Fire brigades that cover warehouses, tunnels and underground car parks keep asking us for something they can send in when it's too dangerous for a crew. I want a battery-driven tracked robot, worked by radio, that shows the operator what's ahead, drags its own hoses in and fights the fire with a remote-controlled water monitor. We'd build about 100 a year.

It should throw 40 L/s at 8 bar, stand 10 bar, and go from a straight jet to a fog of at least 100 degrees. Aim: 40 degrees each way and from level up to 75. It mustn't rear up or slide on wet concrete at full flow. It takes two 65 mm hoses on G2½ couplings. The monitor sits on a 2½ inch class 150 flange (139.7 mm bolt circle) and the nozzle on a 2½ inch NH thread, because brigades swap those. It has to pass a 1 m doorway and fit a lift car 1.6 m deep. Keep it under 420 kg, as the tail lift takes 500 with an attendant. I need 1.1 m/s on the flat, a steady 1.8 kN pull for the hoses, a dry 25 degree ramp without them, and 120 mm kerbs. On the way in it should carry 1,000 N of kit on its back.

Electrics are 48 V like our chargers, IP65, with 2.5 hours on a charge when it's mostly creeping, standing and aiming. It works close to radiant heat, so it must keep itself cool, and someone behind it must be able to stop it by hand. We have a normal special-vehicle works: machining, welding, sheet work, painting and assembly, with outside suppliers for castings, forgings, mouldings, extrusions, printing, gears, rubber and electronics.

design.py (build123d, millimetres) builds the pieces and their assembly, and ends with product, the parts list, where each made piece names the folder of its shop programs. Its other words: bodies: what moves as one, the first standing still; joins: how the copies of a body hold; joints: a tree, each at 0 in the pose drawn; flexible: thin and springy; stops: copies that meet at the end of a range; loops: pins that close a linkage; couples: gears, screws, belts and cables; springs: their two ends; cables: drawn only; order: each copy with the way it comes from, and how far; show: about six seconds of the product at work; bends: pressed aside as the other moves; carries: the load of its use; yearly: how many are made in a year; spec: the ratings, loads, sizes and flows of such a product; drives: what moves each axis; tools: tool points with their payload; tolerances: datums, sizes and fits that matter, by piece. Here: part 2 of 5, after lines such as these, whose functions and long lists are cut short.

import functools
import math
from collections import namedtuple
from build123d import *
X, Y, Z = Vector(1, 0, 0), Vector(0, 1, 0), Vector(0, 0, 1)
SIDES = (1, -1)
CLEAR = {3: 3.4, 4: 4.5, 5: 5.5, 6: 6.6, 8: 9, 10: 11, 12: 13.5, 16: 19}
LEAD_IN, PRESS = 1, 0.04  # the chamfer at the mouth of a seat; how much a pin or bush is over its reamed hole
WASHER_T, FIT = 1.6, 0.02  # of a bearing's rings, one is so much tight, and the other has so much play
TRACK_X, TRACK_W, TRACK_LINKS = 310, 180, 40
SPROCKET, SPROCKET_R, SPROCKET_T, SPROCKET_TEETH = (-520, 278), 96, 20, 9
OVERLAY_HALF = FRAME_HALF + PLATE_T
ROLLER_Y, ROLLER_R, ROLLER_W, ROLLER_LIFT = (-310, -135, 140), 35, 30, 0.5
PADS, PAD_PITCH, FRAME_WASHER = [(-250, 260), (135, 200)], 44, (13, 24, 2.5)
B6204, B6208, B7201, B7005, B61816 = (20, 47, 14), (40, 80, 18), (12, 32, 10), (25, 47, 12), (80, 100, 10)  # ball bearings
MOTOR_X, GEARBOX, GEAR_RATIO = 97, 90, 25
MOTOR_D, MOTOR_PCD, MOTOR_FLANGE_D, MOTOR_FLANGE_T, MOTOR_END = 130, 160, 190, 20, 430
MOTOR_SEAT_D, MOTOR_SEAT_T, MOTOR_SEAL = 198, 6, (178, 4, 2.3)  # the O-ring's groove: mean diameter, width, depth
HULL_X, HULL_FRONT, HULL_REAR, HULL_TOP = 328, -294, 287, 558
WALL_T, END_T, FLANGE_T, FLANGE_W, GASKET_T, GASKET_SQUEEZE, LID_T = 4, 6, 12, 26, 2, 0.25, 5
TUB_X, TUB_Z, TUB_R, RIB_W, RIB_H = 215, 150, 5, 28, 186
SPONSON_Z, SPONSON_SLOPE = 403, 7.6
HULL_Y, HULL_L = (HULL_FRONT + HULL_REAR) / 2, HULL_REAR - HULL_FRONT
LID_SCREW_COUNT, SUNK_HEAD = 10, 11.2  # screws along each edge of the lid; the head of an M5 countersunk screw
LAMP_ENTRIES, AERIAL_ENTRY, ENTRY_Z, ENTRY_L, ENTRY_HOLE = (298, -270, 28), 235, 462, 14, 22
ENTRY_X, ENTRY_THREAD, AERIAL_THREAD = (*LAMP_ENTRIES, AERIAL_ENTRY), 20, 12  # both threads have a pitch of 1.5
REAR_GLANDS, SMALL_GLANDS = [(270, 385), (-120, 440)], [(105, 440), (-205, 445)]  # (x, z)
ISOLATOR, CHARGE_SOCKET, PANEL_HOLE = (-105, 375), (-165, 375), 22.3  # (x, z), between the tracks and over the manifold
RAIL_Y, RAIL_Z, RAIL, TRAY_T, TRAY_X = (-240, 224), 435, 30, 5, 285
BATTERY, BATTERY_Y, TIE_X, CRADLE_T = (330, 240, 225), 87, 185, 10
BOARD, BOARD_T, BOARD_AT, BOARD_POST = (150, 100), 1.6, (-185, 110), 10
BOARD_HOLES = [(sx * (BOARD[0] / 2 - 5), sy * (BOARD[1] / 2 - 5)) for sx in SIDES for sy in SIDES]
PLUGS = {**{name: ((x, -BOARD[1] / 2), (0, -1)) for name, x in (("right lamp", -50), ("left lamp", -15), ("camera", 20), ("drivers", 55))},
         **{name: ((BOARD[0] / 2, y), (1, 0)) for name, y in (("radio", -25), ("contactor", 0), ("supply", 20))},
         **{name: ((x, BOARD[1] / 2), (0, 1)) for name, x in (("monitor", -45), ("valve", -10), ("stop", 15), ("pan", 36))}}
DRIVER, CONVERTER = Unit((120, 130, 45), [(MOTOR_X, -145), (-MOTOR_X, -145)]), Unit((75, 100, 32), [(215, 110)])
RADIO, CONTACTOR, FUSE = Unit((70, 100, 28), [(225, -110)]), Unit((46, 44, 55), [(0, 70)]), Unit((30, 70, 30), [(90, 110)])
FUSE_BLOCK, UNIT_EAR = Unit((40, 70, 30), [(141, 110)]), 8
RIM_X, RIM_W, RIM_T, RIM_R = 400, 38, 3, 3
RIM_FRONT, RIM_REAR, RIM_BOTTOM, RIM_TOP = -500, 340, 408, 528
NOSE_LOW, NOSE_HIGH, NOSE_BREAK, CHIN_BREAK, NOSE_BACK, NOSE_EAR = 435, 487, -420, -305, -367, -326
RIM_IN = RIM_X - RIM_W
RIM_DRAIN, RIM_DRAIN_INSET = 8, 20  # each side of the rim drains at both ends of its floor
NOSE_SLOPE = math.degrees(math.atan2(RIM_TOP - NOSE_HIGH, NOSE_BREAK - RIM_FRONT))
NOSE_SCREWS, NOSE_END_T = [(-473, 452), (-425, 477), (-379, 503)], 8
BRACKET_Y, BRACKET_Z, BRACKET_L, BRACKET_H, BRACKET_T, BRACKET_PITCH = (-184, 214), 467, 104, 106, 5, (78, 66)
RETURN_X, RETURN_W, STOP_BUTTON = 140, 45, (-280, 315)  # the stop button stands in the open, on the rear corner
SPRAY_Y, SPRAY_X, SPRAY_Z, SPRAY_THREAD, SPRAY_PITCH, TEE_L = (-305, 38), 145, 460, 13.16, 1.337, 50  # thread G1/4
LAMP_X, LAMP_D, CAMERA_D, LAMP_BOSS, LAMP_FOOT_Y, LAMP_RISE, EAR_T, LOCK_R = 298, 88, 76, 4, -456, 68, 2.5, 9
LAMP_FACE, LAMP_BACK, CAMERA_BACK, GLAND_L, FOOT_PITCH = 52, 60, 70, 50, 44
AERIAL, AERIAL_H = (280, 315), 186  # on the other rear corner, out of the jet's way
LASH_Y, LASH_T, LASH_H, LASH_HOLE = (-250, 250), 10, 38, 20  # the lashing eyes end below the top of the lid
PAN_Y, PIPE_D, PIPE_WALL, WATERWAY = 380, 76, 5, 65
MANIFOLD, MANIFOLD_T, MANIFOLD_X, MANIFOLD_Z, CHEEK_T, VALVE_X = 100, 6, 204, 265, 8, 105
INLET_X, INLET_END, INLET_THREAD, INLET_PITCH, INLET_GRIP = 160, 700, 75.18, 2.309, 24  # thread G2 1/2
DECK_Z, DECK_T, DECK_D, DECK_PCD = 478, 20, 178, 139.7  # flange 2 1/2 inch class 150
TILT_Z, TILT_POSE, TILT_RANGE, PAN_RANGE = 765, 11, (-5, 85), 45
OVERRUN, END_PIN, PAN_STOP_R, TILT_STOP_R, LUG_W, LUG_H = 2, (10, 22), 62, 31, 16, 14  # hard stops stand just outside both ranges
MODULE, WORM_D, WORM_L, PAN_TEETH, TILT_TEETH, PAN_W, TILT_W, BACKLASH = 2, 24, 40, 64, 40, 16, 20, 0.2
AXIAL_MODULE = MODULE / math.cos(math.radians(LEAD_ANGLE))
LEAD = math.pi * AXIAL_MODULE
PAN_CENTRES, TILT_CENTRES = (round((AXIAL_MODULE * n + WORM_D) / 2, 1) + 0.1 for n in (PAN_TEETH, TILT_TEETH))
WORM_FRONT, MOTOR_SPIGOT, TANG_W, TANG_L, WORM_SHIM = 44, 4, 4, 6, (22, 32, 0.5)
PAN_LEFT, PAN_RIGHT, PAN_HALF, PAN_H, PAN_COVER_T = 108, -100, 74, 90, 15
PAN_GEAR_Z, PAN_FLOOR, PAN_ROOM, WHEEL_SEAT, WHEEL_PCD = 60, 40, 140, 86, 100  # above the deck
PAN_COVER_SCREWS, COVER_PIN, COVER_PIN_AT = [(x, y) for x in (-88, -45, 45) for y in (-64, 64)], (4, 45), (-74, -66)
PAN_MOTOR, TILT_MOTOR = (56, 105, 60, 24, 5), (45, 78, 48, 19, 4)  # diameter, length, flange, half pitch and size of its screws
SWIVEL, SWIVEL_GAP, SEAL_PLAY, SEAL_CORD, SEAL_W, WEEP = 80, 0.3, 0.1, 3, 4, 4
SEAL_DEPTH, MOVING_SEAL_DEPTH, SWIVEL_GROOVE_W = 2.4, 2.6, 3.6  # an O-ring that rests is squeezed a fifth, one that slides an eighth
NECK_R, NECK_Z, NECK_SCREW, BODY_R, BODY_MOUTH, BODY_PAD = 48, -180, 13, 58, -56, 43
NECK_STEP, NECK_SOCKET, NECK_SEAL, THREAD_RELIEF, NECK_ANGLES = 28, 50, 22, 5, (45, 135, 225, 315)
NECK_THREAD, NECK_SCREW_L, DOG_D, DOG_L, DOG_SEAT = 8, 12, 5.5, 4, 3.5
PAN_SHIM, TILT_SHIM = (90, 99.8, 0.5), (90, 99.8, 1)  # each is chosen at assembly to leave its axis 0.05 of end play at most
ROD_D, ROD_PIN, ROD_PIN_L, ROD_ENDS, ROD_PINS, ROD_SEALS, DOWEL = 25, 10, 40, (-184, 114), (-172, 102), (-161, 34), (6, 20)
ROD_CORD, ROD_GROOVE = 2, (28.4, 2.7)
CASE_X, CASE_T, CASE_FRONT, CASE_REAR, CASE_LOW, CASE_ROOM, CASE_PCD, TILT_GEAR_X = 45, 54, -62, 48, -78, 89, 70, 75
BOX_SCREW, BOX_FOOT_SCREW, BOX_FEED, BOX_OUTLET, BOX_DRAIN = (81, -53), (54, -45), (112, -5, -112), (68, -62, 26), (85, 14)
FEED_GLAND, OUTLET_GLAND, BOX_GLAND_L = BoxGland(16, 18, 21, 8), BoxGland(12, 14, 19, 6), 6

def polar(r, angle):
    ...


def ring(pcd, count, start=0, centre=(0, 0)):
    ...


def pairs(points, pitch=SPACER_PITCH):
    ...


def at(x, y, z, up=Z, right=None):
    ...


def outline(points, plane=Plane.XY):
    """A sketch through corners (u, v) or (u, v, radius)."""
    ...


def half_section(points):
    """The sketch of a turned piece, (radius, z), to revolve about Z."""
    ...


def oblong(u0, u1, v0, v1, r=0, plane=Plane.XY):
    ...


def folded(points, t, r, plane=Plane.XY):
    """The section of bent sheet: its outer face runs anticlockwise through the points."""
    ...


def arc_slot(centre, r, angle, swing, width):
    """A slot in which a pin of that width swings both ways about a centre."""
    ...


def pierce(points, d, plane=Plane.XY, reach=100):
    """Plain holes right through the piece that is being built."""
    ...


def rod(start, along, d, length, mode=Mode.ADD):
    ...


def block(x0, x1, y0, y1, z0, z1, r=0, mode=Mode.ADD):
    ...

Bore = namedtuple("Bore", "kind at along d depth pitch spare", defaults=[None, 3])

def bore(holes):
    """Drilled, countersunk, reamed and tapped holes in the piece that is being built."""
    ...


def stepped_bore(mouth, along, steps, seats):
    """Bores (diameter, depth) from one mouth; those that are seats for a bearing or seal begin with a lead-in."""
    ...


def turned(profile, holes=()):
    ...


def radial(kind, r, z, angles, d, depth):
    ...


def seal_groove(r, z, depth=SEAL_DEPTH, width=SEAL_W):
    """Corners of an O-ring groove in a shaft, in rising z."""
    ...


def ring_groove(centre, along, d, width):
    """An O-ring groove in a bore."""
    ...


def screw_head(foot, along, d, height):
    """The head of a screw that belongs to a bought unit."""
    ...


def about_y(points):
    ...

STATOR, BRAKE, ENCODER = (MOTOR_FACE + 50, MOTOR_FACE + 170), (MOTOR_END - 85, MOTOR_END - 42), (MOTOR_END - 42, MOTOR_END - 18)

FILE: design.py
def make_motor_encoder():
    return about_y([(9.6, ENCODER[0]), (26, ENCODER[0]), (26, ENCODER[1]), (9.6, ENCODER[1])])


# ---------------------------------------------------------------- hull

SHELL_FRONT, SHELL_REAR = HULL_FRONT + END_T, HULL_REAR - END_T
SHELL_L = SHELL_REAR - SHELL_FRONT
FLOOR_Z = TUB_Z + WALL_T


def sponson_z(y):
    """The underside of the hull above the tracks."""
    return SPONSON_Z - (y - SHELL_FRONT) * math.tan(math.radians(SPONSON_SLOPE))


def make_tub():
    with BuildPart() as tub:
        extrude(folded([(-TUB_X, SPONSON_Z + 9), (-TUB_X, TUB_Z), (TUB_X, TUB_Z), (TUB_X, SPONSON_Z + 9)], WALL_T, TUB_R, Plane.XZ.offset(-SHELL_REAR)),
                SHELL_L)
        extrude(outline([(y, sponson_z(y)) for y in (HULL_FRONT, HULL_REAR)] + [(HULL_REAR, HULL_TOP), (HULL_FRONT, HULL_TOP)], Plane.YZ), HULL_X, both=True,
                mode=Mode.SUBTRACT)
    return tub.part


def make_tub_rib():
    with BuildPart() as rib:  # backs a frame pad
        extrude(outline([(8, 0), (RIB_W, 0), (RIB_W, RIB_H - 16), (RIB_W - 16, RIB_H), (0, RIB_H), (0, 8)]), END_T)
    return rib.part


def end_wall(y):
    half = [(TUB_X, TUB_Z, TUB_R + WALL_T), (TUB_X, sponson_z(y), 3), (HULL_X, sponson_z(y)), (HULL_X, HULL_TOP)]
    return outline(half + [(-p[0], *p[1:]) for p in half[::-1]])


MOTOR_CENTRES = [(s * MOTOR_X, SPROCKET[1]) for s in SIDES]


def motor_openings():
    """Each motor floats 1 mm in its opening and on its screws, until the side frame has placed it."""
    pierce(MOTOR_CENTRES, MOTOR_D + 2)
    pierce([p for centre in MOTOR_CENTRES for p in ring(MOTOR_PCD, 4, 45, centre)], CLEAR[8] + 1)


def make_front_wall():
    with BuildPart() as wall:
        extrude(end_wall(SHELL_FRONT), END_T)
        motor_openings()
        pierce([(x, ENTRY_Z) for x in ENTRY_X], ENTRY_HOLE)
    return wall.part


def make_motor_seat():
    """Seal-welded on the front wall and faced square to the frame pads. The motors' flanges bear on it metal to metal,
    and an O-ring runs round each opening and its screws.."""
    mean, width, depth = MOTOR_SEAL
    with BuildPart() as seat:
        with BuildSketch():
            with Locations((0, SPROCKET[1])):
                SlotCenterToCenter(2 * MOTOR_X, MOTOR_SEAT_D)
        extrude(amount=MOTOR_SEAT_T)
        motor_openings()
        with BuildSketch(Plane.XY.offset(MOTOR_SEAT_T)):
            with Locations(*MOTOR_CENTRES):
                Circle((mean + width) / 2)
                Circle((mean - width) / 2, mode=Mode.SUBTRACT)
        extrude(amount=-depth, mode=Mode.SUBTRACT)
    return seat.part


def make_rear_wall():
    with BuildPart() as wall:
        extrude(end_wall(SHELL_REAR), END_T)
        pierce(REAR_GLANDS + SMALL_GLANDS, 20.3)
        pierce([ISOLATOR, CHARGE_SOCKET], PANEL_HOLE)
    return wall.part


SPONSON_W, SPONSON_L = HULL_X - WALL_T - TUB_X + WALL_T, round(SHELL_L / math.cos(math.radians(SPONSON_SLOPE)) - 0.55, 1)


def make_sponson_floor():
    with BuildPart() as floor:
        block(-SPONSON_W / 2, SPONSON_W / 2, 0, SPONSON_L, 0, WALL_T)
    return floor.part


def make_hull_side():
    with BuildPart() as side:
        extrude(outline([(y, sponson_z(y)) for y in (SHELL_FRONT, SHELL_REAR)] + [(SHELL_REAR, HULL_TOP), (SHELL_FRONT, HULL_TOP)]), WALL_T)
    return side.part


LID_STEPS = [2 * k / (LID_SCREW_COUNT - 1) - 1 for k in range(LID_SCREW_COUNT)]
LID_SCREWS = [(u * (HULL_X - FLANGE_W / 2), v * (HULL_L - FLANGE_W) / 2) for u in LID_STEPS for v in LID_STEPS if 1 in (abs(u), abs(v))]
FLANGE_TAPS = [Bore("tap", (*p, FLANGE_T), -Z, 5, 7) for p in LID_SCREWS]  # blind, so that no water gets in along a screw
LID_HOLES = [Bore("sunk", (*p, LID_T), -Z, CLEAR[5], LID_T + 1) for p in LID_SCREWS]


def lid_frame(t):
    with BuildPart() as frame:
        block(-HULL_X, HULL_X, -HULL_L / 2, HULL_L / 2, 0, t, 2)
        block(FLANGE_W - HULL_X, HULL_X - FLANGE_W, FLANGE_W - HULL_L / 2, HULL_L / 2 - FLANGE_W, 0, t, 4, Mode.SUBTRACT)
    return frame.part


def make_hull_flange():
    with BuildPart() as flange:
        add(lid_frame(FLANGE_T))
        bore(FLANGE_TAPS)
    return flange.part


def make_lid_gasket():
    with BuildPart() as gasket:
        add(lid_frame(GASKET_T))
        pierce(LID_SCREWS, CLEAR[5] + 0.5)
    return gasket.part


def make_lid():
    with BuildPart() as lid:
        block(-HULL_X, HULL_X, -HULL_L / 2, HULL_L / 2, 0, LID_T, 2)
        bore(LID_HOLES)
    return lid.part


PAD_T = TRACK_X - OVERLAY_HALF - TUB_X
PAD_TAPS = [Bore("tap", (*p, PAD_T), -Z, 12, 15.5, spare=2) for p in pairs([(0, 0)], PAD_PITCH)]  # blind, so that the hull stays shut
PAD_OUTLINE = (-38, 38, -27, 27, 5)


def make_frame_pad():
    with BuildPart() as pad:  # faced after welding
        extrude(oblong(*PAD_OUTLINE), PAD_T)
        bore(PAD_TAPS)
    return pad.part


def entry_profile(d):
    return [(d / 2, 0), (21, 0), (21, ENTRY_L - 1), (20, ENTRY_L), (d / 2, ENTRY_L)]


def make_entry_boss():
    return turned(entry_profile(ENTRY_THREAD))


def make_aerial_boss():
    return turned(entry_profile(AERIAL_THREAD))


TRAY_SCREW_X, RAIL_T = (-TRAY_X + 15, 0, TRAY_X - 15), 5
RAIL_TAPS = [Bore("tap through", (x, RAIL / 2 + 2, 0), Z, 5, RAIL_T) for x in TRAY_SCREW_X]


def make_tray_rail():
    with BuildPart() as rail:
        extrude(outline([(0, 0), (RAIL, 0), (RAIL, RAIL_T), (RAIL_T, RAIL_T), (RAIL_T, RAIL), (0, RAIL)], Plane.YZ), HULL_X - WALL_T, both=True)
        bore(RAIL_TAPS)
    return rail.part


def unit_screws(unit):
    return [(x, y + s * (unit.size[1] / 2 + UNIT_EAR)) for x, y in unit.places for s in SIDES]


UNIT_SCREWS = [p for unit in (DRIVER, CONVERTER, RADIO, CONTACTOR, FUSE, FUSE_BLOCK) for p in unit_screws(unit)]
BOARD_POSTS = [(BOARD_AT[0] + x, BOARD_AT[1] + y) for x, y in BOARD_HOLES]
TRAY_SCREWS = [(x, y) for y in RAIL_Y for x in TRAY_SCREW_X]
TRAY_TAPS = [Bore("tap through", (*p, TRAY_T), -Z, d, TRAY_T) for d, points in ((5, UNIT_SCREWS), (3, BOARD_POSTS)) for p in points]
TRAY_SLOT = (-56, -8)


def make_tray():
    with BuildPart() as tray:
        block(-TRAY_X, TRAY_X, RAIL_Y[0] - 15, RAIL_Y[1] + 15, 0, TRAY_T, 10)
        block(-190, 190, *TRAY_SLOT, 0, TRAY_T, 12, Mode.SUBTRACT)
        pierce(TRAY_SCREWS, CLEAR[5] + 0.5)
        bore(TRAY_TAPS)
    return tray.part


CRADLE_TAPS = [Bore("tap through", (s * TIE_X, 0, CRADLE_T), -Z, 8, CRADLE_T) for s in SIDES]


def make_battery_cradle():
    w, d = BATTERY[0] / 2 + 1, BATTERY[1] / 2 + 1
    with BuildPart() as cradle:  # tapped before it is welded on the floor, so that the hull stays shut
        block(-w - 14, w + 14, -d - 14, d + 14, 0, CRADLE_T, 8)
        block(-TIE_X - 13, TIE_X + 13, -20, 20, 0, CRADLE_T, 8)
        block(-w, w, -d, d, 0, CRADLE_T, 4, Mode.SUBTRACT)
        bore(CRADLE_TAPS)
    return cradle.part


def make_battery_clamp():
    with BuildPart() as clamp:
        block(-TIE_X - 14, TIE_X + 14, -20, 20, 0, END_T, 8)
        pierce([(s * TIE_X, 0) for s in SIDES], CLEAR[8])
    return clamp.part


def make_controller_board():
    with BuildPart() as board:
        block(-BOARD[0] / 2, BOARD[0] / 2, -BOARD[1] / 2, BOARD[1] / 2, 0, BOARD_T)
        pierce(BOARD_HOLES, 3.2)
        pierce([(PLUGS["stop"][0][0], BOARD[1] / 2 - 4.6)], 3)  # for the peg of the stop button's socket, Micro-Fit 3.0
    return board.part


# ---------------------------------------------------------------- rim

RIM_SCREWS = [(y + a * BRACKET_PITCH[0] / 2, BRACKET_Z + b * BRACKET_PITCH[1] / 2) for y in BRACKET_Y for a in SIDES for b in SIDES]
RIM_CORNERS = [(RIM_FRONT, NOSE_LOW), (CHIN_BREAK, RIM_BOTTOM), (RIM_REAR, RIM_BOTTOM), (RIM_REAR, RIM_TOP), (NOSE_BREAK, RIM_TOP), (RIM_FRONT, NOSE_HIGH)]
STRIP_W = RIM_W - 2 * RIM_T


def rim_plate(screw_d, spray_d):
    with BuildPart() as plate:
        extrude(outline([(*p, 0 if k in (0, 3) else RIM_R + RIM_T) for k, p in enumerate(RIM_CORNERS)]), RIM_T)
        pierce(RIM_SCREWS + NOSE_SCREWS, screw_d)
        pierce([(y, SPRAY_Z) for y in SPRAY_Y], spray_d)
    return plate.part


def make_rim_face():
    return rim_plate(14.5, 13.5)


def make_rim_back():
    return rim_plate(CLEAR[8], 22)


def make_rim_top():
    with BuildPart() as strip:
        extrude(folded([*RIM_CORNERS[3:], RIM_CORNERS[0]], RIM_T, RIM_R), STRIP_W)
    return strip.part


def make_rim_bottom():
    start = Vector(*RIM_CORNERS[0]) + (Vector(*RIM_CORNERS[1]) - Vector(*RIM_CORNERS[0])).normalized() * (RIM_T + 0.1)
    with BuildPart() as strip:
        extrude(folded([(start.X, start.Y), *RIM_CORNERS[1:3], (RIM_REAR, RIM_TOP - RIM_T)], RIM_T, RIM_R), STRIP_W)
        for y in (CHIN_BREAK + RIM_DRAIN_INSET, RIM_REAR - RIM_DRAIN_INSET):
            rod((y, RIM_BOTTOM, STRIP_W / 2), Y, RIM_DRAIN, RIM_T, Mode.SUBTRACT)
    return strip.part


def return_channel(along, y_hole, d):
    """A rear corner of the rim, with the hole for what stands on it."""
    y = RIM_REAR - RETURN_W
    with BuildPart() as channel:
        extrude(folded([(y, RIM_BOTTOM), *RIM_CORNERS[2:4], (y, RIM_TOP)], RIM_T, RIM_R), RIM_IN - RETURN_X)
        rod((y_hole, RIM_TOP, along), -Y, d, RIM_T, Mode.SUBTRACT)
    return channel.part


def make_rim_return():
    return return_channel(AERIAL[0] - RETURN_X, AERIAL[1], CLEAR[6])


def make_button_return():
    return return_channel(RIM_IN + STOP_BUTTON[0], STOP_BUTTON[1], PANEL_HOLE)


def make_lashing_eye():
    w = RIM_W / 2
    with BuildPart() as eye:  # stands across the rim, so that face and back both bear the strap's pull
        extrude(outline([(-w, 0), (w, 0), (w, LASH_H, w - 1), (-w, LASH_H, w - 1)]), LASH_T)
        pierce([(0, LASH_H / 2)], LASH_HOLE)
    return eye.part


SLOPE = at(0, LAMP_FOOT_Y, NOSE_HIGH + (LAMP_FOOT_Y - RIM_FRONT) * math.tan(math.radians(NOSE_SLOPE)), Z.rotate(Axis.X, NOSE_SLOPE), X)
FOOT_SCREWS = pairs([(x, 0) for x in (LAMP_X, 0, -LAMP_X)], FOOT_PITCH)
CHIN = (RIM_FRONT + 30, NOSE_LOW - 30 * (NOSE_LOW - RIM_BOTTOM) / (CHIN_BREAK - RIM_FRONT))


def make_nose():
    with BuildPart() as nose:
        extrude(folded([(NOSE_EAR, RIM_TOP), *RIM_CORNERS[4:], RIM_CORNERS[0], CHIN], RIM_T, RIM_R, Plane.YZ), RIM_IN, both=True)
        extrude(outline([(-332, NOSE_EAR + 1), (-290, NOSE_BACK, 10), (290, NOSE_BACK, 10), (332, NOSE_EAR + 1)], Plane.XY.offset(RIM_TOP)), RIM_T + 1,
                both=True, mode=Mode.SUBTRACT)
        pierce([(s * SPRAY_X, SPRAY_Z) for s in SIDES], 13.5, Plane.XZ.offset(-RIM_FRONT), RIM_T + 1)
        pierce(FOOT_SCREWS, CLEAR[5], Plane(SLOPE), RIM_T + 1)
    return nose.part


NOSE_END_TAPS = [Bore("tap through", (*p, NOSE_END_T), -Z, 8, NOSE_END_T) for p in NOSE_SCREWS]


def make_nose_end():
    front, top = RIM_FRONT + RIM_T, RIM_TOP - RIM_T
    drop, rise = RIM_T * math.tan(math.radians(45 - NOSE_SLOPE / 2)), RIM_T * math.tan(math.radians(NOSE_SLOPE / 2))
    with BuildPart() as end:
        extrude(outline([(NOSE_EAR - 4, top), (NOSE_BREAK + rise, top, 6), (front, NOSE_HIGH - drop, 6), (front, NOSE_LOW + RIM_T + 1, 6), (-455, NOSE_LOW, 10),
                         (NOSE_EAR - 4, 495, 10)]), NOSE_END_T)
        bore(NOSE_END_TAPS)
    return end.part


BRACKET_D = RIM_IN - HULL_X
BRACKET_HOLES = [Bore("drill", (a * BRACKET_PITCH[0] / 2, b * BRACKET_PITCH[1] / 2, BRACKET_D), -Z, 10.5, BRACKET_T + 1)
                 for a in SIDES for b in SIDES]  # for weld nuts DIN 929


def make_rim_bracket():
    h = BRACKET_H / 2
    with BuildPart() as bracket:
        extrude(folded([(h, 0), (h, BRACKET_D), (-h, BRACKET_D), (-h, 0)], BRACKET_T, BRACKET_T, Plane.YZ), BRACKET_L / 2, both=True)
        bore(BRACKET_HOLES)
    return bracket.part


SPRAY_HEX, SPRAY_L, SPRAY_SHANK = 19, 42, 14
SPRAY_BORE_END, SPRAY_SLIT, SLIT_DEPTH = SPRAY_L - 5, 1.5, 4.5  # the slit opens the point of the bore: a flat fan of 10 L/min
SPRAY_PROFILE = [(3, -SPRAY_SHANK), (SPRAY_THREAD / 2 - 1, -SPRAY_SHANK), (SPRAY_THREAD / 2, 1 - SPRAY_SHANK), (SPRAY_THREAD / 2, -3), (5.5, -3), (5.5, 0),
                 (10.5, 0), (10.5, 8), (9.5, 9), (6.5, 9), (6.5, 28), (8, 28),
                 (8, SPRAY_L - 3), (5, SPRAY_L), (0, SPRAY_L), (0, SPRAY_BORE_END + 1.8), (3, SPRAY_BORE_END)]


def make_spray_nozzle():
    with BuildPart() as nozzle:
        revolve(half_section(SPRAY_PROFILE))
        with BuildSketch():
            Circle(12)
            RegularPolygon(SPRAY_HEX / 2, 6, major_radius=False, mode=Mode.SUBTRACT)
        extrude(amount=9, mode=Mode.SUBTRACT)
        block(-SPRAY_SLIT / 2, SPRAY_SLIT / 2, -10, 10, SPRAY_L - SLIT_DEPTH, SPRAY_L, mode=Mode.SUBTRACT)
    return nozzle.part


def make_spray_tee():
    with BuildPart() as tee:
        rod((0, 0, 0), Z, 20, TEE_L + 10)
        rod((-22, 0, TEE_L), X, 17, 44)
        rod((0, 0, 0), Z, SPRAY_THREAD, SPRAY_SHANK, Mode.SUBTRACT)
        rod((0, 0, 0), Z, 7, TEE_L, Mode.SUBTRACT)
        rod((-22, 0, TEE_L), X, 9, 44, Mode.SUBTRACT)
    return tee.part


def ear_bracket(d):
    w, foot = d / 2 + LAMP_BOSS + EAR_T, 28
    with BuildPart() as bracket:
        extrude(folded([(-w, LAMP_RISE + 20), (-w, 0), (w, 0), (w, LAMP_RISE + 20)], EAR_T, EAR_T, Plane.XZ), foot, both=True)
        extrude(outline([(-foot, 0), (foot, 0), (foot, 8), (13, LAMP_RISE + 16, 14), (-13, LAMP_RISE + 16, 14), (-foot, 8)], Plane.YZ), w, both=True,
                mode=Mode.INTERSECT)
        pierce([(0, LAMP_RISE)], CLEAR[6], Plane.YZ)
        extrude(Plane.YZ * arc_slot((0, LAMP_RISE), LOCK_R, -90, 30, CLEAR[4]), w, both=True, mode=Mode.SUBTRACT)
        pierce(ring(FOOT_PITCH, 6), CLEAR[5], reach=EAR_T + 1)
    return bracket.part


def make_lamp_bracket():
    return ear_bracket(LAMP_D)


def make_camera_bracket():
    return ear_bracket(CAMERA_D)


def trunnion_taps(d):
    lock = Vector(0, *polar(LOCK_R, NOSE_SLOPE - 90))
    return [Bore("tap", tuple(X * s * (d / 2 + LAMP_BOSS) + off), X * -s, size, 9) for s in SIDES for size, off in ((6, Vector()), (4, lock))]


def barrel_housing(d, back, bands):
    """A flameproof barrel along Y with its trunnions; the window looks toward -Y."""
    r, face = d / 2, -LAMP_FACE
    skin = [p for y0, y1 in bands for p in ((r - 1.5, y0), (r, y0), (r, y1), (r - 1.5, y1))]
    with BuildPart() as housing:
        revolve(outline([(r - 14, face + 6), (r - 8, face), (r - 1, face), (r, face + 1), (r, face + 14), (r - 1.5, face + 14), *skin, (r - 1.5, back - 8),
                         (r, back - 8), (r, back - 2), (r - 2, back),
                         (8, back), (8, back - 6), (r - 8, back - 6), (r - 8, face + 6)]), Axis.Y)
        for y in (face + 6, back - 5):  # the seams of the bezel and the rear cap
            revolve(outline([(r + 1, y - 1.2), (r - 0.8, y), (r + 1, y + 1.2)]), Axis.Y, mode=Mode.SUBTRACT)
        for x, z in ring(d - 9, 4):
            rod((x, face, z), Y, 3.5, 2, Mode.SUBTRACT)
        for s in SIDES:
            rod((s * (r - 7), 0, 0), X * s, 26, 7 + LAMP_BOSS)
        for tap in trunnion_taps(d):
            rod(tap.at, tap.along, tap.d, tap.depth, Mode.SUBTRACT)
    return housing.part


def make_lamp_housing():
    return barrel_housing(LAMP_D, LAMP_BACK, [])


def make_camera_housing():
    with BuildPart() as housing:
        add(barrel_housing(CAMERA_D, CAMERA_BACK, [(16, 22), (44, 50)]))
        for y in (-12, 6):  # the screws that hold its module
            screw_head((0, y, CAMERA_D / 2 - 1.5), Z, 7, 1.5)
    return housing.part


def make_window(d):
    return about_y([(0, 6 - LAMP_FACE), (d / 2 - 8, 6 - LAMP_FACE), (d / 2 - 8, 12 - LAMP_FACE), (0, 12 - LAMP_FACE)])


def make_lamp_module():
    with BuildPart() as module:
        rod((0, 13 - LAMP_FACE, 0), Y, LAMP_D - 16, 22)
        for x, z in ring(34, 3, 90):
            add(at(x, 13 - LAMP_FACE, z, Y) * Solid.make_cone(13, 4, 14), mode=Mode.SUBTRACT)
    return module.part


def make_lamp_reflector():
    return turned([(0, 8), (2.5, 8), (2.5, 12), (4, 12), (12, 0), (13, 0), (4, 14), (0, 14)])


def make_camera_module():
    with BuildPart() as module:
        rod((0, 15 - LAMP_FACE, 0), Y, CAMERA_D - 16, 18)
        rod((0, 12.5 - LAMP_FACE, 0), Y, 20, 60)
        for x, z in ring(42, 6):
            rod((x, 12.5 - LAMP_FACE, z), Y, 10, 3)
    return module.part


def hexagon(af, z0, z1):
    extrude(outline(ring(af / math.cos(math.pi / 6), 6), Plane.XY.offset(z0)), z1 - z0)


def make_lamp_gland():
    with BuildPart() as gland:
        rod((0, 0, -6), Z, 16, 6)
        rod((0, 0, 0), Z, 21, GLAND_L)
        hexagon(27, 0, 14)
        hexagon(25, 26, 46)
        pierce([(0, 0)], 12.2)
    return gland.part


ELBOW_GLAND = (18, 30)


def make_elbow_gland(d, lead):
    (out, up), way = ELBOW_GLAND, 0.6 * d
    with BuildPart() as gland:
        rod((0, 0, 0), -Z, d, ENTRY_L + END_T)
        hexagon(d + 6, 0, 5)
        rod((0, 0, 0), Z, d + 4, out + d / 2 - 2)
        rod((-d / 2 - 3, 0, out), X, d + 2, up + d / 2 + 3)
        rod((0, 0, out), -Z, way, ENTRY_L + END_T + out, Mode.SUBTRACT)
        rod((-way / 2, 0, out), X, way, up - 4, Mode.SUBTRACT)
        rod((0, 0, out), X, lead, up, Mode.SUBTRACT)
    return gland.part


def make_gland(lead):
    with BuildPart() as gland:
        rod((0, 0, -END_T - 5), Z, 20, END_T + 5)
        hexagon(24, 0, 6)
        rod((0, 0, 0), Z, 20.5, 24)
        hexagon(24, 10, 21)
        pierce([(0, 0)], lead)
    return gland.part


def make_aerial_base():
    return turned([(0, -12), (3, -12), (3, 0), (18, 0), (18, 12, 3), (12, 17), (0, 17)])


def make_aerial_whip():
    return turned([(0, 17), (11, 17), (6, 36), (4, 38), (4, 70), (1.2, 74), (1.2, AERIAL_H - 14), (2.2, AERIAL_H - 14), (2.2, AERIAL_H), (0, AERIAL_H)])


# ---------------------------------------------------------------- pipework

PIPE_BORE = PIPE_D - 2 * PIPE_WALL
RISER_L, INLET_L = DECK_Z - DECK_T - MANIFOLD_Z - MANIFOLD / 2, INLET_END - PAN_Y - MANIFOLD / 2
INLET_PROFILE = [(PIPE_BORE / 2, 0), (PIPE_D / 2, 0), (PIPE_D / 2, INLET_L - INLET_GRIP - 6), (INLET_THREAD / 2 - 1.7, INLET_L - INLET_GRIP - 6),
                 (INLET_THREAD / 2 - 1.7, INLET_L - INLET_GRIP),
                 (INLET_THREAD / 2, INLET_L - INLET_GRIP), (INLET_THREAD / 2, INLET_L - 1.5), (INLET_THREAD / 2 - 1.5, INLET_L), (PIPE_BORE / 2, INLET_L)]


def make_manifold():
    h = MANIFOLD / 2
    with BuildPart() as box:
        extrude(oblong(-h, h, -h, h, 2 * MANIFOLD_T, Plane.YZ), MANIFOLD_X, both=True)
        extrude(oblong(MANIFOLD_T - h, h - MANIFOLD_T, MANIFOLD_T - h, h - MANIFOLD_T, MANIFOLD_T, Plane.YZ), MANIFOLD_X, both=True, mode=Mode.SUBTRACT)
        rod((0, 0, 0), Z, PIPE_BORE, h, Mode.SUBTRACT)
        rod((VALVE_X, 0, 0), Z, ENTRY_HOLE, h, Mode.SUBTRACT)
        rod((0, 0, 0), -Z, ENTRY_HOLE, h, Mode.SUBTRACT)
        for s in SIDES:
            rod((s * INLET_X, 0, 0), Y, PIPE_BORE, h, Mode.SUBTRACT)
    return box.part


def make_manifold_cheek():
    y, h = HULL_REAR - PAN_Y, MANIFOLD / 2 + 8
    with BuildPart() as cheek:  # closes the manifold, carries it and is the tow eye
        extrude(outline([(y, h), (y, -h), (h, -h, 8), (h, 0, 20), (h + 45, 25, 20), (h + 45, h + 35, 28), (h - 20, h + 35, 20), (h - 45, h, 20)]), CHEEK_T)
        pierce([(h + 15, h + 5)], 26)
    return cheek.part


def make_riser():
    with BuildPart() as riser:
        revolve(oblong(PIPE_BORE / 2, PIPE_D / 2, 0, RISER_L, plane=Plane.XZ))
    return riser.part


def make_inlet_pipe():
    return turned(INLET_PROFILE)


DECK_HOLES = [Bore("drill", (*p, DECK_T), -Z, CLEAR[16], DECK_T + 1) for p in ring(DECK_PCD, 4, 45)]


def make_deck_flange():
    r = DECK_D / 2
    with BuildPart() as flange:
        extrude(outline([(-r, HULL_REAR - PAN_Y), (r, HULL_REAR - PAN_Y), (r, r, r), (-r, r, r)]), DECK_T)
        pierce([(0, 0)], PIPE_BORE)
        bore(DECK_HOLES)
    return flange.part


def make_hose_coupling():
    g = INLET_GRIP  # 65 mm fire hose coupling
    return turned([(INLET_THREAD / 2, -g), (44, -g, 2), (44, -8), (41, -8), (41, 6), (49, 8, 3), (49, 30, 3), (43, 34), (38, 34), (38, 14), (PIPE_BORE / 2, 14),
                   (PIPE_BORE / 2, 0), (INLET_THREAD / 2, 0)])


VALVE_OUT = 28


def make_cooling_valve():
    with BuildPart() as valve:
        rod((0, 0, -ENTRY_L + 2), Z, 20, ENTRY_L - 2)
        hexagon(30, 0, 44)
        rod((0, 0, 44), Z, 30, 34)
        rod((0, -28, VALVE_OUT), Y, 17, 56)
        rod((0, 0, -ENTRY_L), Z, 11, ENTRY_L + VALVE_OUT, Mode.SUBTRACT)
        rod((0, -28, VALVE_OUT), Y, 9, 56, Mode.SUBTRACT)
    return valve.part


def make_drain_valve():
    with BuildPart() as valve:  # pressure holds it shut
        rod((0, 0, -ENTRY_L + 2), Z, 20, ENTRY_L - 2)
        hexagon(27, 0, 12)
        rod((0, 0, 12), Z, 24, 18)
        rod((0, 0, -ENTRY_L), Z, 11, ENTRY_L + 12, Mode.SUBTRACT)
        rod((0, 0, 30), -Z, 11, 12, Mode.SUBTRACT)
    return valve.part


# ---------------------------------------------------------------- electrical units

def make_battery():
    with BuildPart() as battery:
        block(-BATTERY[0] / 2, BATTERY[0] / 2, -BATTERY[1] / 2, BATTERY[1] / 2, 0, BATTERY[2], 8)
        for x in (-40, 40):
            block(x - 12, x + 12, -60, -36, BATTERY[2], BATTERY[2] + 20, 3)
        for y in (-85, 85):  # carrying handles
            extrude(folded([(65, BATTERY[2]), (65, BATTERY[2] + 38), (-65, BATTERY[2] + 38), (-65, BATTERY[2])], 8, 8, Plane.XZ.offset(y)), 8, both=True)
    return battery.part


def make_unit(unit, fins=0):
    w, d, h = unit.size
    with BuildPart() as case:
        block(-w / 2, w / 2, -d / 2, d / 2, 0, h, 3)
        block(-12, 12, -d / 2 - 2 * UNIT_EAR, d / 2 + 2 * UNIT_EAR, 0, 3, 3)
        pierce([(0, s * (d / 2 + UNIT_EAR)) for s in SIDES], CLEAR[5])
        for k in range(fins):
            x = (k - (fins - 1) / 2) * w / (fins + 1)
            block(x - 3, x + 3, -d / 2, d / 2, h - 8, h, mode=Mode.SUBTRACT)
    return case.part


def panel_unit(front):
    return turned([(0, -47), (10.5, -47), (10.5, -14), (11, -14), (11, 0), *front])


def make_stop_button():
    return panel_unit([(16, 0), (16, 21), (10, 21), (10, 30), (20, 30), (20, 46, 8), (0, 49)])


def make_isolator():
    with BuildPart() as switch:
        add(panel_unit([(24, 0), (24, 14, 3), (0, 14)]))
        block(-5, 5, -22, 22, 14, 34, 3)
    return switch.part


def make_charge_socket():
    return panel_unit([(17, 0), (17, 5), (14, 5), (14, 22, 2), (0, 22)])


# ---------------------------------------------------------------- standard parts

def make_cap_screw(d, length):
    head, key = {3: (5.5, 2.5), 4: (7, 3), 5: (8.5, 4), 6: (10, 5), 8: (13, 6), 10: (16, 8), 12: (18, 10)}[d]
    with BuildPart() as screw:
        revolve(half_section([(0, -length), (d / 2 - 0.4, -length), (d / 2, 0.4 - length), (d / 2, 0), (head / 2, 0), (head / 2, 0.9 * d),
                              (head / 2 - d / 10, d), (0, d)]))
        extrude(outline(ring(key / math.cos(math.pi / 6), 6), Plane.XY.offset(0.45 * d)), d, mode=Mode.SUBTRACT)
    return screw.part


def make_button_screw(length):
    with BuildPart() as screw:
        revolve(half_section([(0, -length), (4, -length), (4, 0), (7, 0), (7, 0.7), (5.5, 3.4, 4), (2.9, 4.4), (0, 4.4)]))
        extrude(outline(ring(5.7, 6), Plane.XY.offset(1.8)), 3, mode=Mode.SUBTRACT)
    return screw.part


def make_sunk_screw(length):
    with BuildPart() as screw:
        revolve(half_section([(0, -length), (2.5, -length), (2.5, 2.5 - SUNK_HEAD / 2), (SUNK_HEAD / 2, 0), (0, 0)]))
        extrude(outline(ring(3 / math.cos(math.pi / 6), 6)), -2.2, mode=Mode.SUBTRACT)
    return screw.part


HEX_HEAD = {12: (18, 7.5), 16: (24, 10)}


def make_hex_screw(d, length):
    with BuildPart() as screw:
        hexagon(HEX_HEAD[d][0], 0, HEX_HEAD[d][1])
        rod((0, 0, 0), -Z, d, length)
    return screw.part


def make_nut(d, af, h, collar=0):
    """A hexagon nut; collar is the height of the ring that holds a nylon insert."""
    with BuildPart() as nut:
        hexagon(af, 0, h)
        rod((0, 0, 0), Z, af - 0.8, h + collar)
        pierce([(0, 0)], d)
    return nut.part


def make_box_gland(gland):
    with BuildPart() as body:
        rod((0, 0, 0), -Z, gland.thread, BOX_GLAND_L)
        revolve(half_section([(0, 0), (gland.flats / 2 - 1, 0), (gland.flats / 2 - 1, gland.height, 2.5), (0, gland.height)]))
        hexagon(gland.flats, 0, 5)
        hexagon(gland.flats, 8, gland.height - 5)
        pierce([(0, 0)], gland.cord)
    return body.part


def make_circlip(size):
    r, lug, back, gap = size.groove / 2, size.lug, size.back, size.gap
    with BuildPart() as clip:
        with BuildSketch():
            with Locations((0, 0.2 * back)):
                Circle(r + 0.8 * back)
            add(oblong(-gap / 2 - lug, gap / 2 + lug, -r - lug, 0, 1))
            Circle(r, mode=Mode.SUBTRACT)
            add(oblong(-gap / 2, gap / 2, -r - lug, 0), mode=Mode.SUBTRACT)
        extrude(amount=size.t)
        pierce(pairs([(0, -r - 1.5)], gap + lug), size.eye)
    return clip.part


def make_standoff():
    with BuildPart() as post:
        hexagon(5.5, 0, BOARD_POST)
        rod((0, 0, 0), -Z, 3, TRAY_T)
        rod((0, 0, BOARD_POST), -Z, 3, 7, Mode.SUBTRACT)
    return post.part


def make_shoulder_screw():
    return turned([(0, -18), (6, -18), (6, 0), (8, 0), (8, ROLLER_W), (12, ROLLER_W), (12, ROLLER_W + 10), (11, ROLLER_W + 11), (0, ROLLER_W + 11)])


def make_tube(inside, outside, length, start=0):
    return turned([(inside / 2, start), (outside / 2, start), (outside / 2, start + length), (inside / 2, start + length)])


def raceway(size, play):
    """The outside of an inner ring in rising z, with the groove in which the balls run."""
    d, outside, w = size
    return seal_groove(d / 2 + 0.16 * (outside - d) + play, w / 2, 0.04 * (outside - d), 0.4 * w - 2 * play)


def make_inner_ring(size):
    race = raceway(size, 0)
    return turned([(size[0] / 2, 0), (race[0][0], 0), *race, (race[0][0], size[2]), (size[0] / 2, size[2])])

def make_outer_ring(size):
    d, outside, w = size
    race, far = raceway(size, 0.03), outside / 2 - 0.16 * (outside - d)
    return turned([(race[0][0], 0.3), (far, 0.3), (far, 0), (outside / 2, 0), (outside / 2, w), (far, w), (far, w - 0.3), (race[0][0], w - 0.3), *race[::-1]])


def make_o_ring(inside, cord):
    with BuildPart() as seal:
        Torus((inside + cord) / 2, cord / 2)
    return seal.part


def make_pin(d, length):
    return turned([(0, 0), (d / 2, 0), (d / 2, length), (0, length)])


# ---------------------------------------------------------------- monitor: worm drives

WORM_TIP, WORM_ROOT, WORM_CHAMFER = WORM_D / 2 + MODULE, WORM_D / 2 - 1.25 * MODULE, 5
FLANK = math.tan(math.radians(20))


def worm_wheel_teeth(teeth, width, centres):
    """Throated teeth about Z, centred on z = 0, where a tooth points along X: each slice is what the worm's thread leaves free as it rolls by."""
    r = AXIAL_MODULE * teeth / 2
    reach = lambda radius, h: math.sqrt(max(radius ** 2 - h ** 2, 0))

    def flank(radius, h, s):
        """The angle of one flank from the tooth's middle."""
        turns = []
        for k in range(-200, 201):
            x, y = (Vector(centres, 0) - Vector(*polar(radius, -k / 8))).X, polar(radius, k / 8)[1]
            if math.hypot(x, h) < WORM_TIP + 0.6:
                half = LEAD / 4 - BACKLASH / 2 + (math.hypot(x, h) - WORM_D / 2) * FLANK
                turns.append(s * (k / 8 + math.degrees((LEAD * math.atan2(h, x) / math.tau + s * half - y) / r)))
        return s * min(turns)

    slices = []
    for h in (width * k / 6 for k in range(-3, 4)):
        root, tip = centres - reach(WORM_TIP + 0.4, h), min(centres - reach(WORM_ROOT + 0.4, h), r + 1.5 * MODULE)
        sides = [[(radius, flank(radius, h, s)) for radius in (root, (root + tip) / 2, tip)[::-s]] for s in (-1, 1)]
        spots = [[Vector(*polar(radius, angle + 360 * k / teeth), h) for radius, angle in side] for k in range(teeth) for side in sides]
        slices.append(Wire([edge for side, following in zip(spots, spots[1:] + spots[:1])
                            for edge in (Edge.make_spline(side, parameters=[0, 0.5, 1]), Edge.make_line(side[-1], following[0]))]))
    return Solid.make_loft(slices)


PAN_WHEEL_HOLES = [Bore("drill", (*p, PAN_W / 2), -Z, CLEAR[5], PAN_W + 1) for p in ring(WHEEL_PCD, 6, 30)]


def make_pan_wheel():
    with BuildPart() as wheel:
        add(worm_wheel_teeth(PAN_TEETH, PAN_W, PAN_CENTRES))
        pierce([(0, 0)], WHEEL_SEAT)
        bore(PAN_WHEEL_HOLES)
    return wheel.part


CASE_SHOULDER = CASE_X + 6
CASE_FLOOR = CASE_SHOULDER + B7005[2]
HUB_IN, HUB_OUT, HUB_R = CASE_FLOOR - TILT_GEAR_X, ROD_ENDS[1] - TILT_GEAR_X, 22
TILT_STOP_SEAT = Bore("ream", (*polar(TILT_STOP_R, 180 + sum(TILT_RANGE) / 2), -TILT_W / 2), Z, END_PIN[0], 15)


def make_tilt_wheel():
    with BuildPart() as wheel:  # at the rated 70 N m its flanks bear 330 MPa
        add(worm_wheel_teeth(TILT_TEETH, TILT_W, TILT_CENTRES))
        revolve(half_section([(0, HUB_IN), (16, HUB_IN), (16, 0), (HUB_R, 0), (HUB_R, HUB_OUT - 1), (HUB_R - 1, HUB_OUT), (0, HUB_OUT)]))
        pierce([(0, 0)], ROD_D)
        bore([Bore("ream", (HUB_R, 0, ROD_PINS[1] - TILT_GEAR_X), -X, ROD_PIN, 2 * HUB_R + 1), TILT_STOP_SEAT])
    return wheel.part


# Both bearings slide into the tunnel; the worm slides into the front one, and a shim under the motor's spigot takes up their play
WORM_JOURNALS, WORM_SEAT = (B7201[0] - FIT, B7201[0] + FIT / 2), B7201[1] + FIT
WORM_GROOVE = LEAD / 2 - 2.5 * MODULE * FLANK + 0.1
PAN_WORM_END, TILT_WORM_END = (face - MOTOR_SPIGOT - WORM_SHIM[2] for face in (PAN_HALF, CASE_REAR))


def worm_profile(end, stock=0):
    (front, r), w = (d / 2 + stock for d in WORM_JOURNALS), B7201[2]
    return [(0, -WORM_FRONT), (front - 0.5, -WORM_FRONT), (front, 0.5 - WORM_FRONT), (front, w - WORM_FRONT), (9, w - WORM_FRONT), (9, -WORM_L / 2),
            (WORM_TIP, WORM_CHAMFER - WORM_L / 2),
            (WORM_TIP, WORM_L / 2 - WORM_CHAMFER), (9, WORM_L / 2), (9, end - w), (r, end - w), (r, end - 0.5), (r - 0.5, end), (0, end)]


def worm(end):
    """A single right-hand start about Z; at z = 0 its groove faces +X."""
    flank = (WORM_TIP + 0.5 - WORM_ROOT) * FLANK
    section = half_section([(WORM_ROOT, -WORM_GROOVE / 2), (WORM_TIP + 0.5, -WORM_GROOVE / 2 - flank), (WORM_TIP + 0.5, WORM_GROOVE / 2 + flank),
                            (WORM_ROOT, WORM_GROOVE / 2)])
    turn = Solid.sweep(section, Wire([Edge.make_helix(LEAD, LEAD, WORM_D / 2)]), is_frenet=True)
    with BuildPart() as shaft:
        revolve(half_section(worm_profile(end)))
        for k in range(-4, 4):
            add(Pos(0, 0, k * LEAD) * turn, mode=Mode.SUBTRACT)
        block(-10, 10, -TANG_W / 2, TANG_W / 2, end - TANG_L, end, mode=Mode.SUBTRACT)
    return shaft.part


def make_pan_worm():
    return worm(PAN_WORM_END)


def make_tilt_worm():
    return worm(TILT_WORM_END)


def worm_tunnel(x, face, z, motor):
    """The holes for a worm, its bearings and its motor, all from the rear face."""
    _, _, _, pitch, screw = motor
    return [Bore("flat", (x, face, z), -Y, 25, face + WORM_FRONT + 1.5), Bore("flat", (x, face, z), -Y, WORM_SEAT, face + WORM_FRONT),
            *(Bore("tap", (x + a * pitch, face, z + b * pitch), -Y, screw, 2 * screw) for a in SIDES for b in SIDES)]


def cut_worm_tunnel(holes):
    bore(holes)
    stepped_bore(holes[1].at, -Y, [(WORM_SEAT, 2 * LEAD_IN)], [WORM_SEAT])


def make_gear_motor(motor):
    d, length, flange, pitch, screw = motor
    with BuildPart() as case:
        block(-flange / 2, flange / 2, -flange / 2, flange / 2, 0, 5, 4)
        rod((0, 0, 0), Z, d, length - 22)
        rod((0, 0, 0), -Z, B7201[1] - 0.05, MOTOR_SPIGOT)
        rod((0, 0, -MOTOR_SPIGOT), Z, 26, 2, Mode.SUBTRACT)
        rod((0, 0, -MOTOR_SPIGOT), Z, 11.1, 30, Mode.SUBTRACT)
        pierce([(a * pitch, b * pitch) for a in SIDES for b in SIDES], CLEAR[screw])
    return case.part


def make_encoder_cap(motor):
    d, length, *_ = motor
    r = d / 2 + 0.5
    return turned([(0, length - 22), (r, length - 22), (r, length, 5), (0, length)])


def make_gear_motor_shaft():
    with BuildPart() as shaft:
        rod((0, 0, 0.5 - MOTOR_SPIGOT - TANG_L), Z, 11, 29.5 + TANG_L)
        for s in SIDES:
            block(-6, 6, *sorted((s * (TANG_W / 2 - 0.03), s * 6)), -MOTOR_SPIGOT - TANG_L, 0.5 - MOTOR_SPIGOT, mode=Mode.SUBTRACT)
    return shaft.part


# ---------------------------------------------------------------- monitor: pan base, built on the deck flange

# The O-rings stand in grooves of the housings and rub on the stainless spindles. What passes the pan seal runs out of a weep hole under the bearing
SWIVEL_SEAT, SWIVEL_R, SWIVEL_BORE, SWIVEL_GROOVE = B61816[1], (SWIVEL + FIT) / 2, SWIVEL + SWIVEL_GAP, SWIVEL + 2 * MOVING_SEAL_DEPTH  # the seats are H7
BEARING_STEP, PAN_LIP, FACE_SEAL = 94, 6, (84, 4, 2.3)  # the face seal's groove: mean diameter, width, depth
PAN_SEAL, PAN_GUTTER, TOP_BEARING, COVER_SEAL = 15, 23, PAN_H - 5, PAN_COVER_T - 4.5
PAN_OUTLINE = [(PAN_RIGHT, -PAN_HALF, 12), (PAN_LEFT, -PAN_HALF, 12), (PAN_LEFT, PAN_HALF, 2), (PAN_RIGHT, PAN_HALF, 12)]
NECK_PILOT = SWIVEL + SEAL_PLAY / 2
SWIVEL_SEATS = [SWIVEL_SEAT, SWIVEL_BORE, NECK_PILOT]
PAN_STEPS = [(d, PAN_H - floor) for d, floor in ((PAN_ROOM, PAN_FLOOR), (SWIVEL_SEAT, PAN_FLOOR - B61816[2]), (BEARING_STEP, PAN_GUTTER),
                                                 (SWIVEL_BORE, PAN_LIP), (PIPE_BORE, 0))]
PAN_TOP_TAPS = [Bore("tap", (*p, PAN_H), -Z, 6, 13) for p in PAN_COVER_SCREWS]
COVER_PIN_SEAT = Bore("ream", (*COVER_PIN_AT, PAN_H), -Z, COVER_PIN[0], 10)
PAN_BOTTOM_TAPS = [Bore("tap", (*p, 0), Z, 16, 23) for p in ring(DECK_PCD, 4, 45)]
PAN_WEEP = Bore("drill", (0, PAN_HALF, PAN_GUTTER + WEEP / 2 + 0.5), -Y, WEEP, PAN_HALF - BEARING_STEP / 2 + 1)
PAN_TUNNEL = worm_tunnel(PAN_CENTRES, PAN_HALF, PAN_GEAR_Z, PAN_MOTOR)


def make_pan_housing():
    with BuildPart() as housing:
        extrude(outline(PAN_OUTLINE), PAN_H)
        stepped_bore((0, 0, PAN_H), -Z, PAN_STEPS, SWIVEL_SEATS)
        ring_groove((0, 0, PAN_SEAL), Z, SWIVEL_GROOVE, SWIVEL_GROOVE_W)
        revolve(oblong((FACE_SEAL[0] - FACE_SEAL[1]) / 2, (FACE_SEAL[0] + FACE_SEAL[1]) / 2, 0, FACE_SEAL[2], plane=Plane.XZ), mode=Mode.SUBTRACT)
        bore([*PAN_TOP_TAPS, COVER_PIN_SEAT, *PAN_BOTTOM_TAPS, PAN_WEEP])
        cut_worm_tunnel(PAN_TUNNEL)
    return housing.part


COVER_SPIGOT, SPIGOT_D = PAN_H - TOP_BEARING + 1, PAN_ROOM - 0.1
COVER_STEPS = [(SWIVEL_SEAT, B61816[2] + PAN_SHIM[2] + 1), (BEARING_STEP, B61816[2] + PAN_SHIM[2] + 2), (SWIVEL_BORE, COVER_SPIGOT + PAN_COVER_T + 0.5)]
COVER_HOLES = [Bore("drill", (*p, 0), Z, CLEAR[6], PAN_COVER_T + 1) for p in PAN_COVER_SCREWS] + [Bore("ream", (*COVER_PIN_AT, 0), Z, COVER_PIN[0], PAN_COVER_T + 1)]
PAN_STOP_ANGLE = PAN_RANGE + OVERRUN + math.degrees(math.asin((LUG_W + END_PIN[0]) / 2 / PAN_STOP_R))
PAN_STOP_SEATS = [Bore("ream", (*polar(PAN_STOP_R, 90 + s * PAN_STOP_ANGLE), PAN_COVER_T), -Z, END_PIN[0], 13) for s in SIDES]


def make_pan_cover():
    with BuildPart() as cover:
        extrude(outline(PAN_OUTLINE), PAN_COVER_T)
        rod((0, 0, 0), -Z, SPIGOT_D, COVER_SPIGOT)
        stepped_bore((0, 0, -COVER_SPIGOT), Z, COVER_STEPS, SWIVEL_SEATS)
        ring_groove((0, 0, COVER_SEAL), Z, SWIVEL_GROOVE, SWIVEL_GROOVE_W)
        bore(COVER_HOLES + PAN_STOP_SEATS)
    return cover.part


NECK_BASE = TILT_Z + NECK_Z - DECK_Z
WHEEL_UNDER, SPINDLE_STEP, SPINDLE_TOP, RELIEF_R = PAN_GEAR_Z - PAN_W / 2, NECK_BASE + NECK_STEP, NECK_BASE + NECK_SOCKET, INLET_THREAD / 2 - 1.7


def pipe_thread(shoulder, end):
    """The corners of a G2 1/2 spigot in rising z, with a relief at its shoulder."""
    r, start = INLET_THREAD / 2, shoulder + THREAD_RELIEF
    return [(RELIEF_R, shoulder), (RELIEF_R, start), (r, start), (r, end - 1.5), (r - 1.5, end)]


SPINDLE_PROFILE = [(WATERWAY / 2, PAN_LIP + 1), (SWIVEL / 2 - 1, PAN_LIP + 1), (SWIVEL / 2, PAN_LIP + 3),
                   (SWIVEL / 2, PAN_FLOOR - B61816[2] - 1), (SWIVEL_R, PAN_FLOOR - B61816[2]), (SWIVEL_R, PAN_FLOOR), (WHEEL_SEAT / 2, PAN_FLOOR),
                   (WHEEL_SEAT / 2, WHEEL_UNDER - 9), (56, WHEEL_UNDER - 9), (56, WHEEL_UNDER), (WHEEL_SEAT / 2 - 0.025, WHEEL_UNDER),
                   (WHEEL_SEAT / 2 - 0.025, TOP_BEARING - 0.5), (WHEEL_SEAT / 2 - 0.5, TOP_BEARING),
                   (SWIVEL_R, TOP_BEARING), (SWIVEL_R, TOP_BEARING + B61816[2]), (SWIVEL / 2, TOP_BEARING + B61816[2] + 1),
                   (SWIVEL / 2, SPINDLE_STEP - 2), (SWIVEL / 2 - 0.7, SPINDLE_STEP), *pipe_thread(SPINDLE_STEP, SPINDLE_TOP), (WATERWAY / 2, SPINDLE_TOP)]
SPINDLE_HOLES = [Bore("tap through", (*p, WHEEL_UNDER), -Z, 5, 9) for p in ring(WHEEL_PCD, 6, 30)]
DOG_SEATS = radial("drill", SWIVEL / 2, NECK_BASE + NECK_SCREW, NECK_ANGLES, DOG_D + 0.1, DOG_SEAT)


def make_pan_spindle():
    return turned(SPINDLE_PROFILE, SPINDLE_HOLES + DOG_SEATS)


def make_neck_screw():
    with BuildPart() as screw:
        add(make_cap_screw(NECK_THREAD, NECK_SCREW_L - DOG_L))
        rod((0, 0, 0), -Z, DOG_D, NECK_SCREW_L)
    return screw.part


# ---------------------------------------------------------------- monitor: pan body and tilt drive

CORE_R, NECK_CORE_R, SEAL_END, TILT_SEAL = 36, 33, -34, -40
BODY_MOUTH_STEPS = [(SWIVEL_SEAT, B61816[2] + TILT_SHIM[2]), (BEARING_STEP, B61816[2] + TILT_SHIM[2] + 1), (SWIVEL_BORE, SEAL_END - BODY_MOUTH)]
NECK_STEPS = [(NECK_PILOT, NECK_STEP), (INLET_THREAD, NECK_SOCKET + THREAD_RELIEF + 1)]
CASE_SCREWS, CASE_DOWELS = ([polar(CASE_PCD / 2, angle) for angle in angles] for angles in ((15, 165, 225, 315), (-15, 195)))
DOWEL_SEAT, ROD_BORE, PAD_WEEP = 9, ROD_D + 0.2, (1.5, -118)  # a groove down the pad lets out what passes the rod's seal: its depth and end
BODY_ROD_SEAT = Bore("flat", (BODY_PAD, 0, 0), -X, ROD_BORE, 21)
BODY_PAD_TAPS = [Bore("tap", (BODY_PAD, *p), -X, 6, 10) for p in CASE_SCREWS]
BODY_DOWELS = [Bore("ream", (BODY_PAD, *p), -X, DOWEL[0], DOWEL_SEAT) for p in CASE_DOWELS]
DOWEL_POSITION = 0.02  # the zone of the dowels' holes in body and case, which are reamed in one set-up with the rod's bore or its bearing's seat
NECK_TAPS = radial("tap through", NECK_R, NECK_Z + NECK_SCREW, NECK_ANGLES, NECK_THREAD, NECK_R - SWIVEL / 2 + 0.5)
NECK_GROOVE = SWIVEL + 2 * SEAL_DEPTH


def machined_face(origin, way, pull, stock, half):
    """Cuts a casting off at a face that looks along way; stock stands on it, with draft from the parting."""
    lean = half * math.tan(math.radians(1.5)) * bool(stock)
    waste = [(stock - lean, -half), (60, -half), (60, half), (stock - lean, half), *([(stock, 0)] if stock else [])]
    extrude(outline(waste, Plane(origin, x_dir=way, z_dir=way.cross(pull))), half, both=True, mode=Mode.SUBTRACT)


@functools.cache
def pan_body_skin(stock=0):
    """The outside of the casting; stock stands on the faces that are machined."""
    with BuildPart() as skin:
        revolve(half_section([(0, NECK_Z - 9), (NECK_R, NECK_Z - 9), (NECK_R, -152, 6), (NECK_R + 4, -144, 6), (NECK_R - 2, -134, 12), (NECK_R - 2, -122, 40),
                              (55, -85, 90), (55, 0), (0, 0)]))
        rod((BODY_MOUTH - 14, 0, 0), X, 2 * BODY_R, 140)
        fillet(skin.edges(Select.NEW), 5)
        reach = PAN_STOP_R + 6  # the lug that meets the pan stops
        extrude(oblong(-LUG_W / 2 - 1, LUG_W / 2 + 1, NECK_Z - 9, NECK_Z + LUG_H + 1, 4, Plane.XZ), -reach, taper=1)
        for origin, way in (((BODY_MOUTH, 0, 0), -X), ((BODY_PAD, 0, 0), X), ((0, 0, NECK_Z), -Z)):
            machined_face(origin, way, Y, stock, 125)
    return skin.part


@functools.cache
def pan_body_core(prints=0):
    with BuildPart() as core:
        revolve(outline([(BODY_MOUTH - 1 - prints, 0), (BODY_MOUTH - 1 - prints, CORE_R + 1), (SEAL_END + 2, CORE_R + 1, 4), (SEAL_END + 12, 48, 8),
                         (24, 48, 12), (24, 0)]), Axis.X)
        revolve(half_section([(0, NECK_Z - 1 - prints), (NECK_CORE_R, NECK_Z - 1 - prints), (NECK_CORE_R, -130, 20), (CORE_R, -115, 20),
                              (CORE_R, -62, 30), (22, -30), (0, -30)]))
    return core.part


def make_pan_body():
    with BuildPart() as body:
        add(pan_body_skin())
        add(pan_body_core(), mode=Mode.SUBTRACT)
        stepped_bore((BODY_MOUTH, 0, 0), X, BODY_MOUTH_STEPS, SWIVEL_SEATS)
        stepped_bore((0, 0, NECK_Z), Z, NECK_STEPS, SWIVEL_SEATS)
        ring_groove((TILT_SEAL, 0, 0), X, SWIVEL_GROOVE, SWIVEL_GROOVE_W)
        ring_groove((0, 0, NECK_Z + NECK_SEAL), Z, NECK_GROOVE, SWIVEL_GROOVE_W)
        bore([BODY_ROD_SEAT, *BODY_PAD_TAPS, *BODY_DOWELS, *NECK_TAPS])
        stepped_bore((BODY_PAD, 0, 0), -X, [(ROD_BORE, 2 * LEAD_IN)], [ROD_BORE])
        ring_groove((ROD_SEALS[1], 0, 0), X, *ROD_GROOVE)
        with BuildSketch(Plane.YZ.offset(BODY_PAD)) as weep:
            SlotCenterPoint((0, PAD_WEEP[1] / 2), (0, 0), WEEP)
        extrude(weep.sketch, -PAD_WEEP[0], mode=Mode.SUBTRACT)
    return body.part


CASE_FACE = CASE_X + CASE_T
CASE_OUTLINE = [(CASE_FRONT, CASE_LOW, 6), (CASE_REAR, CASE_LOW, 2), (CASE_REAR, 50, 48), (-50, 50, 48), (-50, -20, 12), (CASE_FRONT, -34, 6)]
CASE_SEAT = B7005[1] - FIT
CASE_STEPS = [(d, CASE_FACE - floor) for d, floor in ((CASE_ROOM, CASE_FLOOR), (CASE_SEAT, CASE_SHOULDER), (41, CASE_X - 0.5))]
CASE_HOLES = [Bore(kind, (CASE_FLOOR, *p), -X, d, depth) for kind, d, depth,
              points in (("drill", CLEAR[6], 19, CASE_SCREWS), ("flat", 11, 7, CASE_SCREWS), ("ream", DOWEL[0], 19, CASE_DOWELS)) for p in points]
CASE_TUNNEL = worm_tunnel(TILT_GEAR_X, CASE_REAR, -TILT_CENTRES, TILT_MOTOR)
CASE_BOX_TAPS = [Bore("tap", (BOX_SCREW[0], CASE_FRONT, BOX_SCREW[1]), Y, 5, 9), Bore("tap", (*BOX_FOOT_SCREW, CASE_LOW), Z, 5, 9)]
# The pin in the tilt wheel runs in this slot, and meets its ends
STOP_SLOT_W, STOP_SLOT_DEPTH = END_PIN[0] + 1, 6
STOP_SLOT_SWING = (TILT_RANGE[1] - TILT_RANGE[0]) / 2 + OVERRUN - math.degrees((STOP_SLOT_W - END_PIN[0]) / 2 / TILT_STOP_R)


def make_tilt_case():
    with BuildPart() as case:
        extrude(outline(CASE_OUTLINE, Plane.YZ.offset(CASE_X)), CASE_T)
        stepped_bore((CASE_FACE, 0, 0), -X, CASE_STEPS, [CASE_ROOM, CASE_SEAT])
        extrude(Plane.YZ.offset(CASE_FLOOR) * arc_slot((0, 0), TILT_STOP_R, 90, STOP_SLOT_SWING, STOP_SLOT_W), STOP_SLOT_DEPTH, dir=-X, mode=Mode.SUBTRACT)
        bore(CASE_HOLES + CASE_BOX_TAPS)
        cut_worm_tunnel(CASE_TUNNEL)
    return case.part
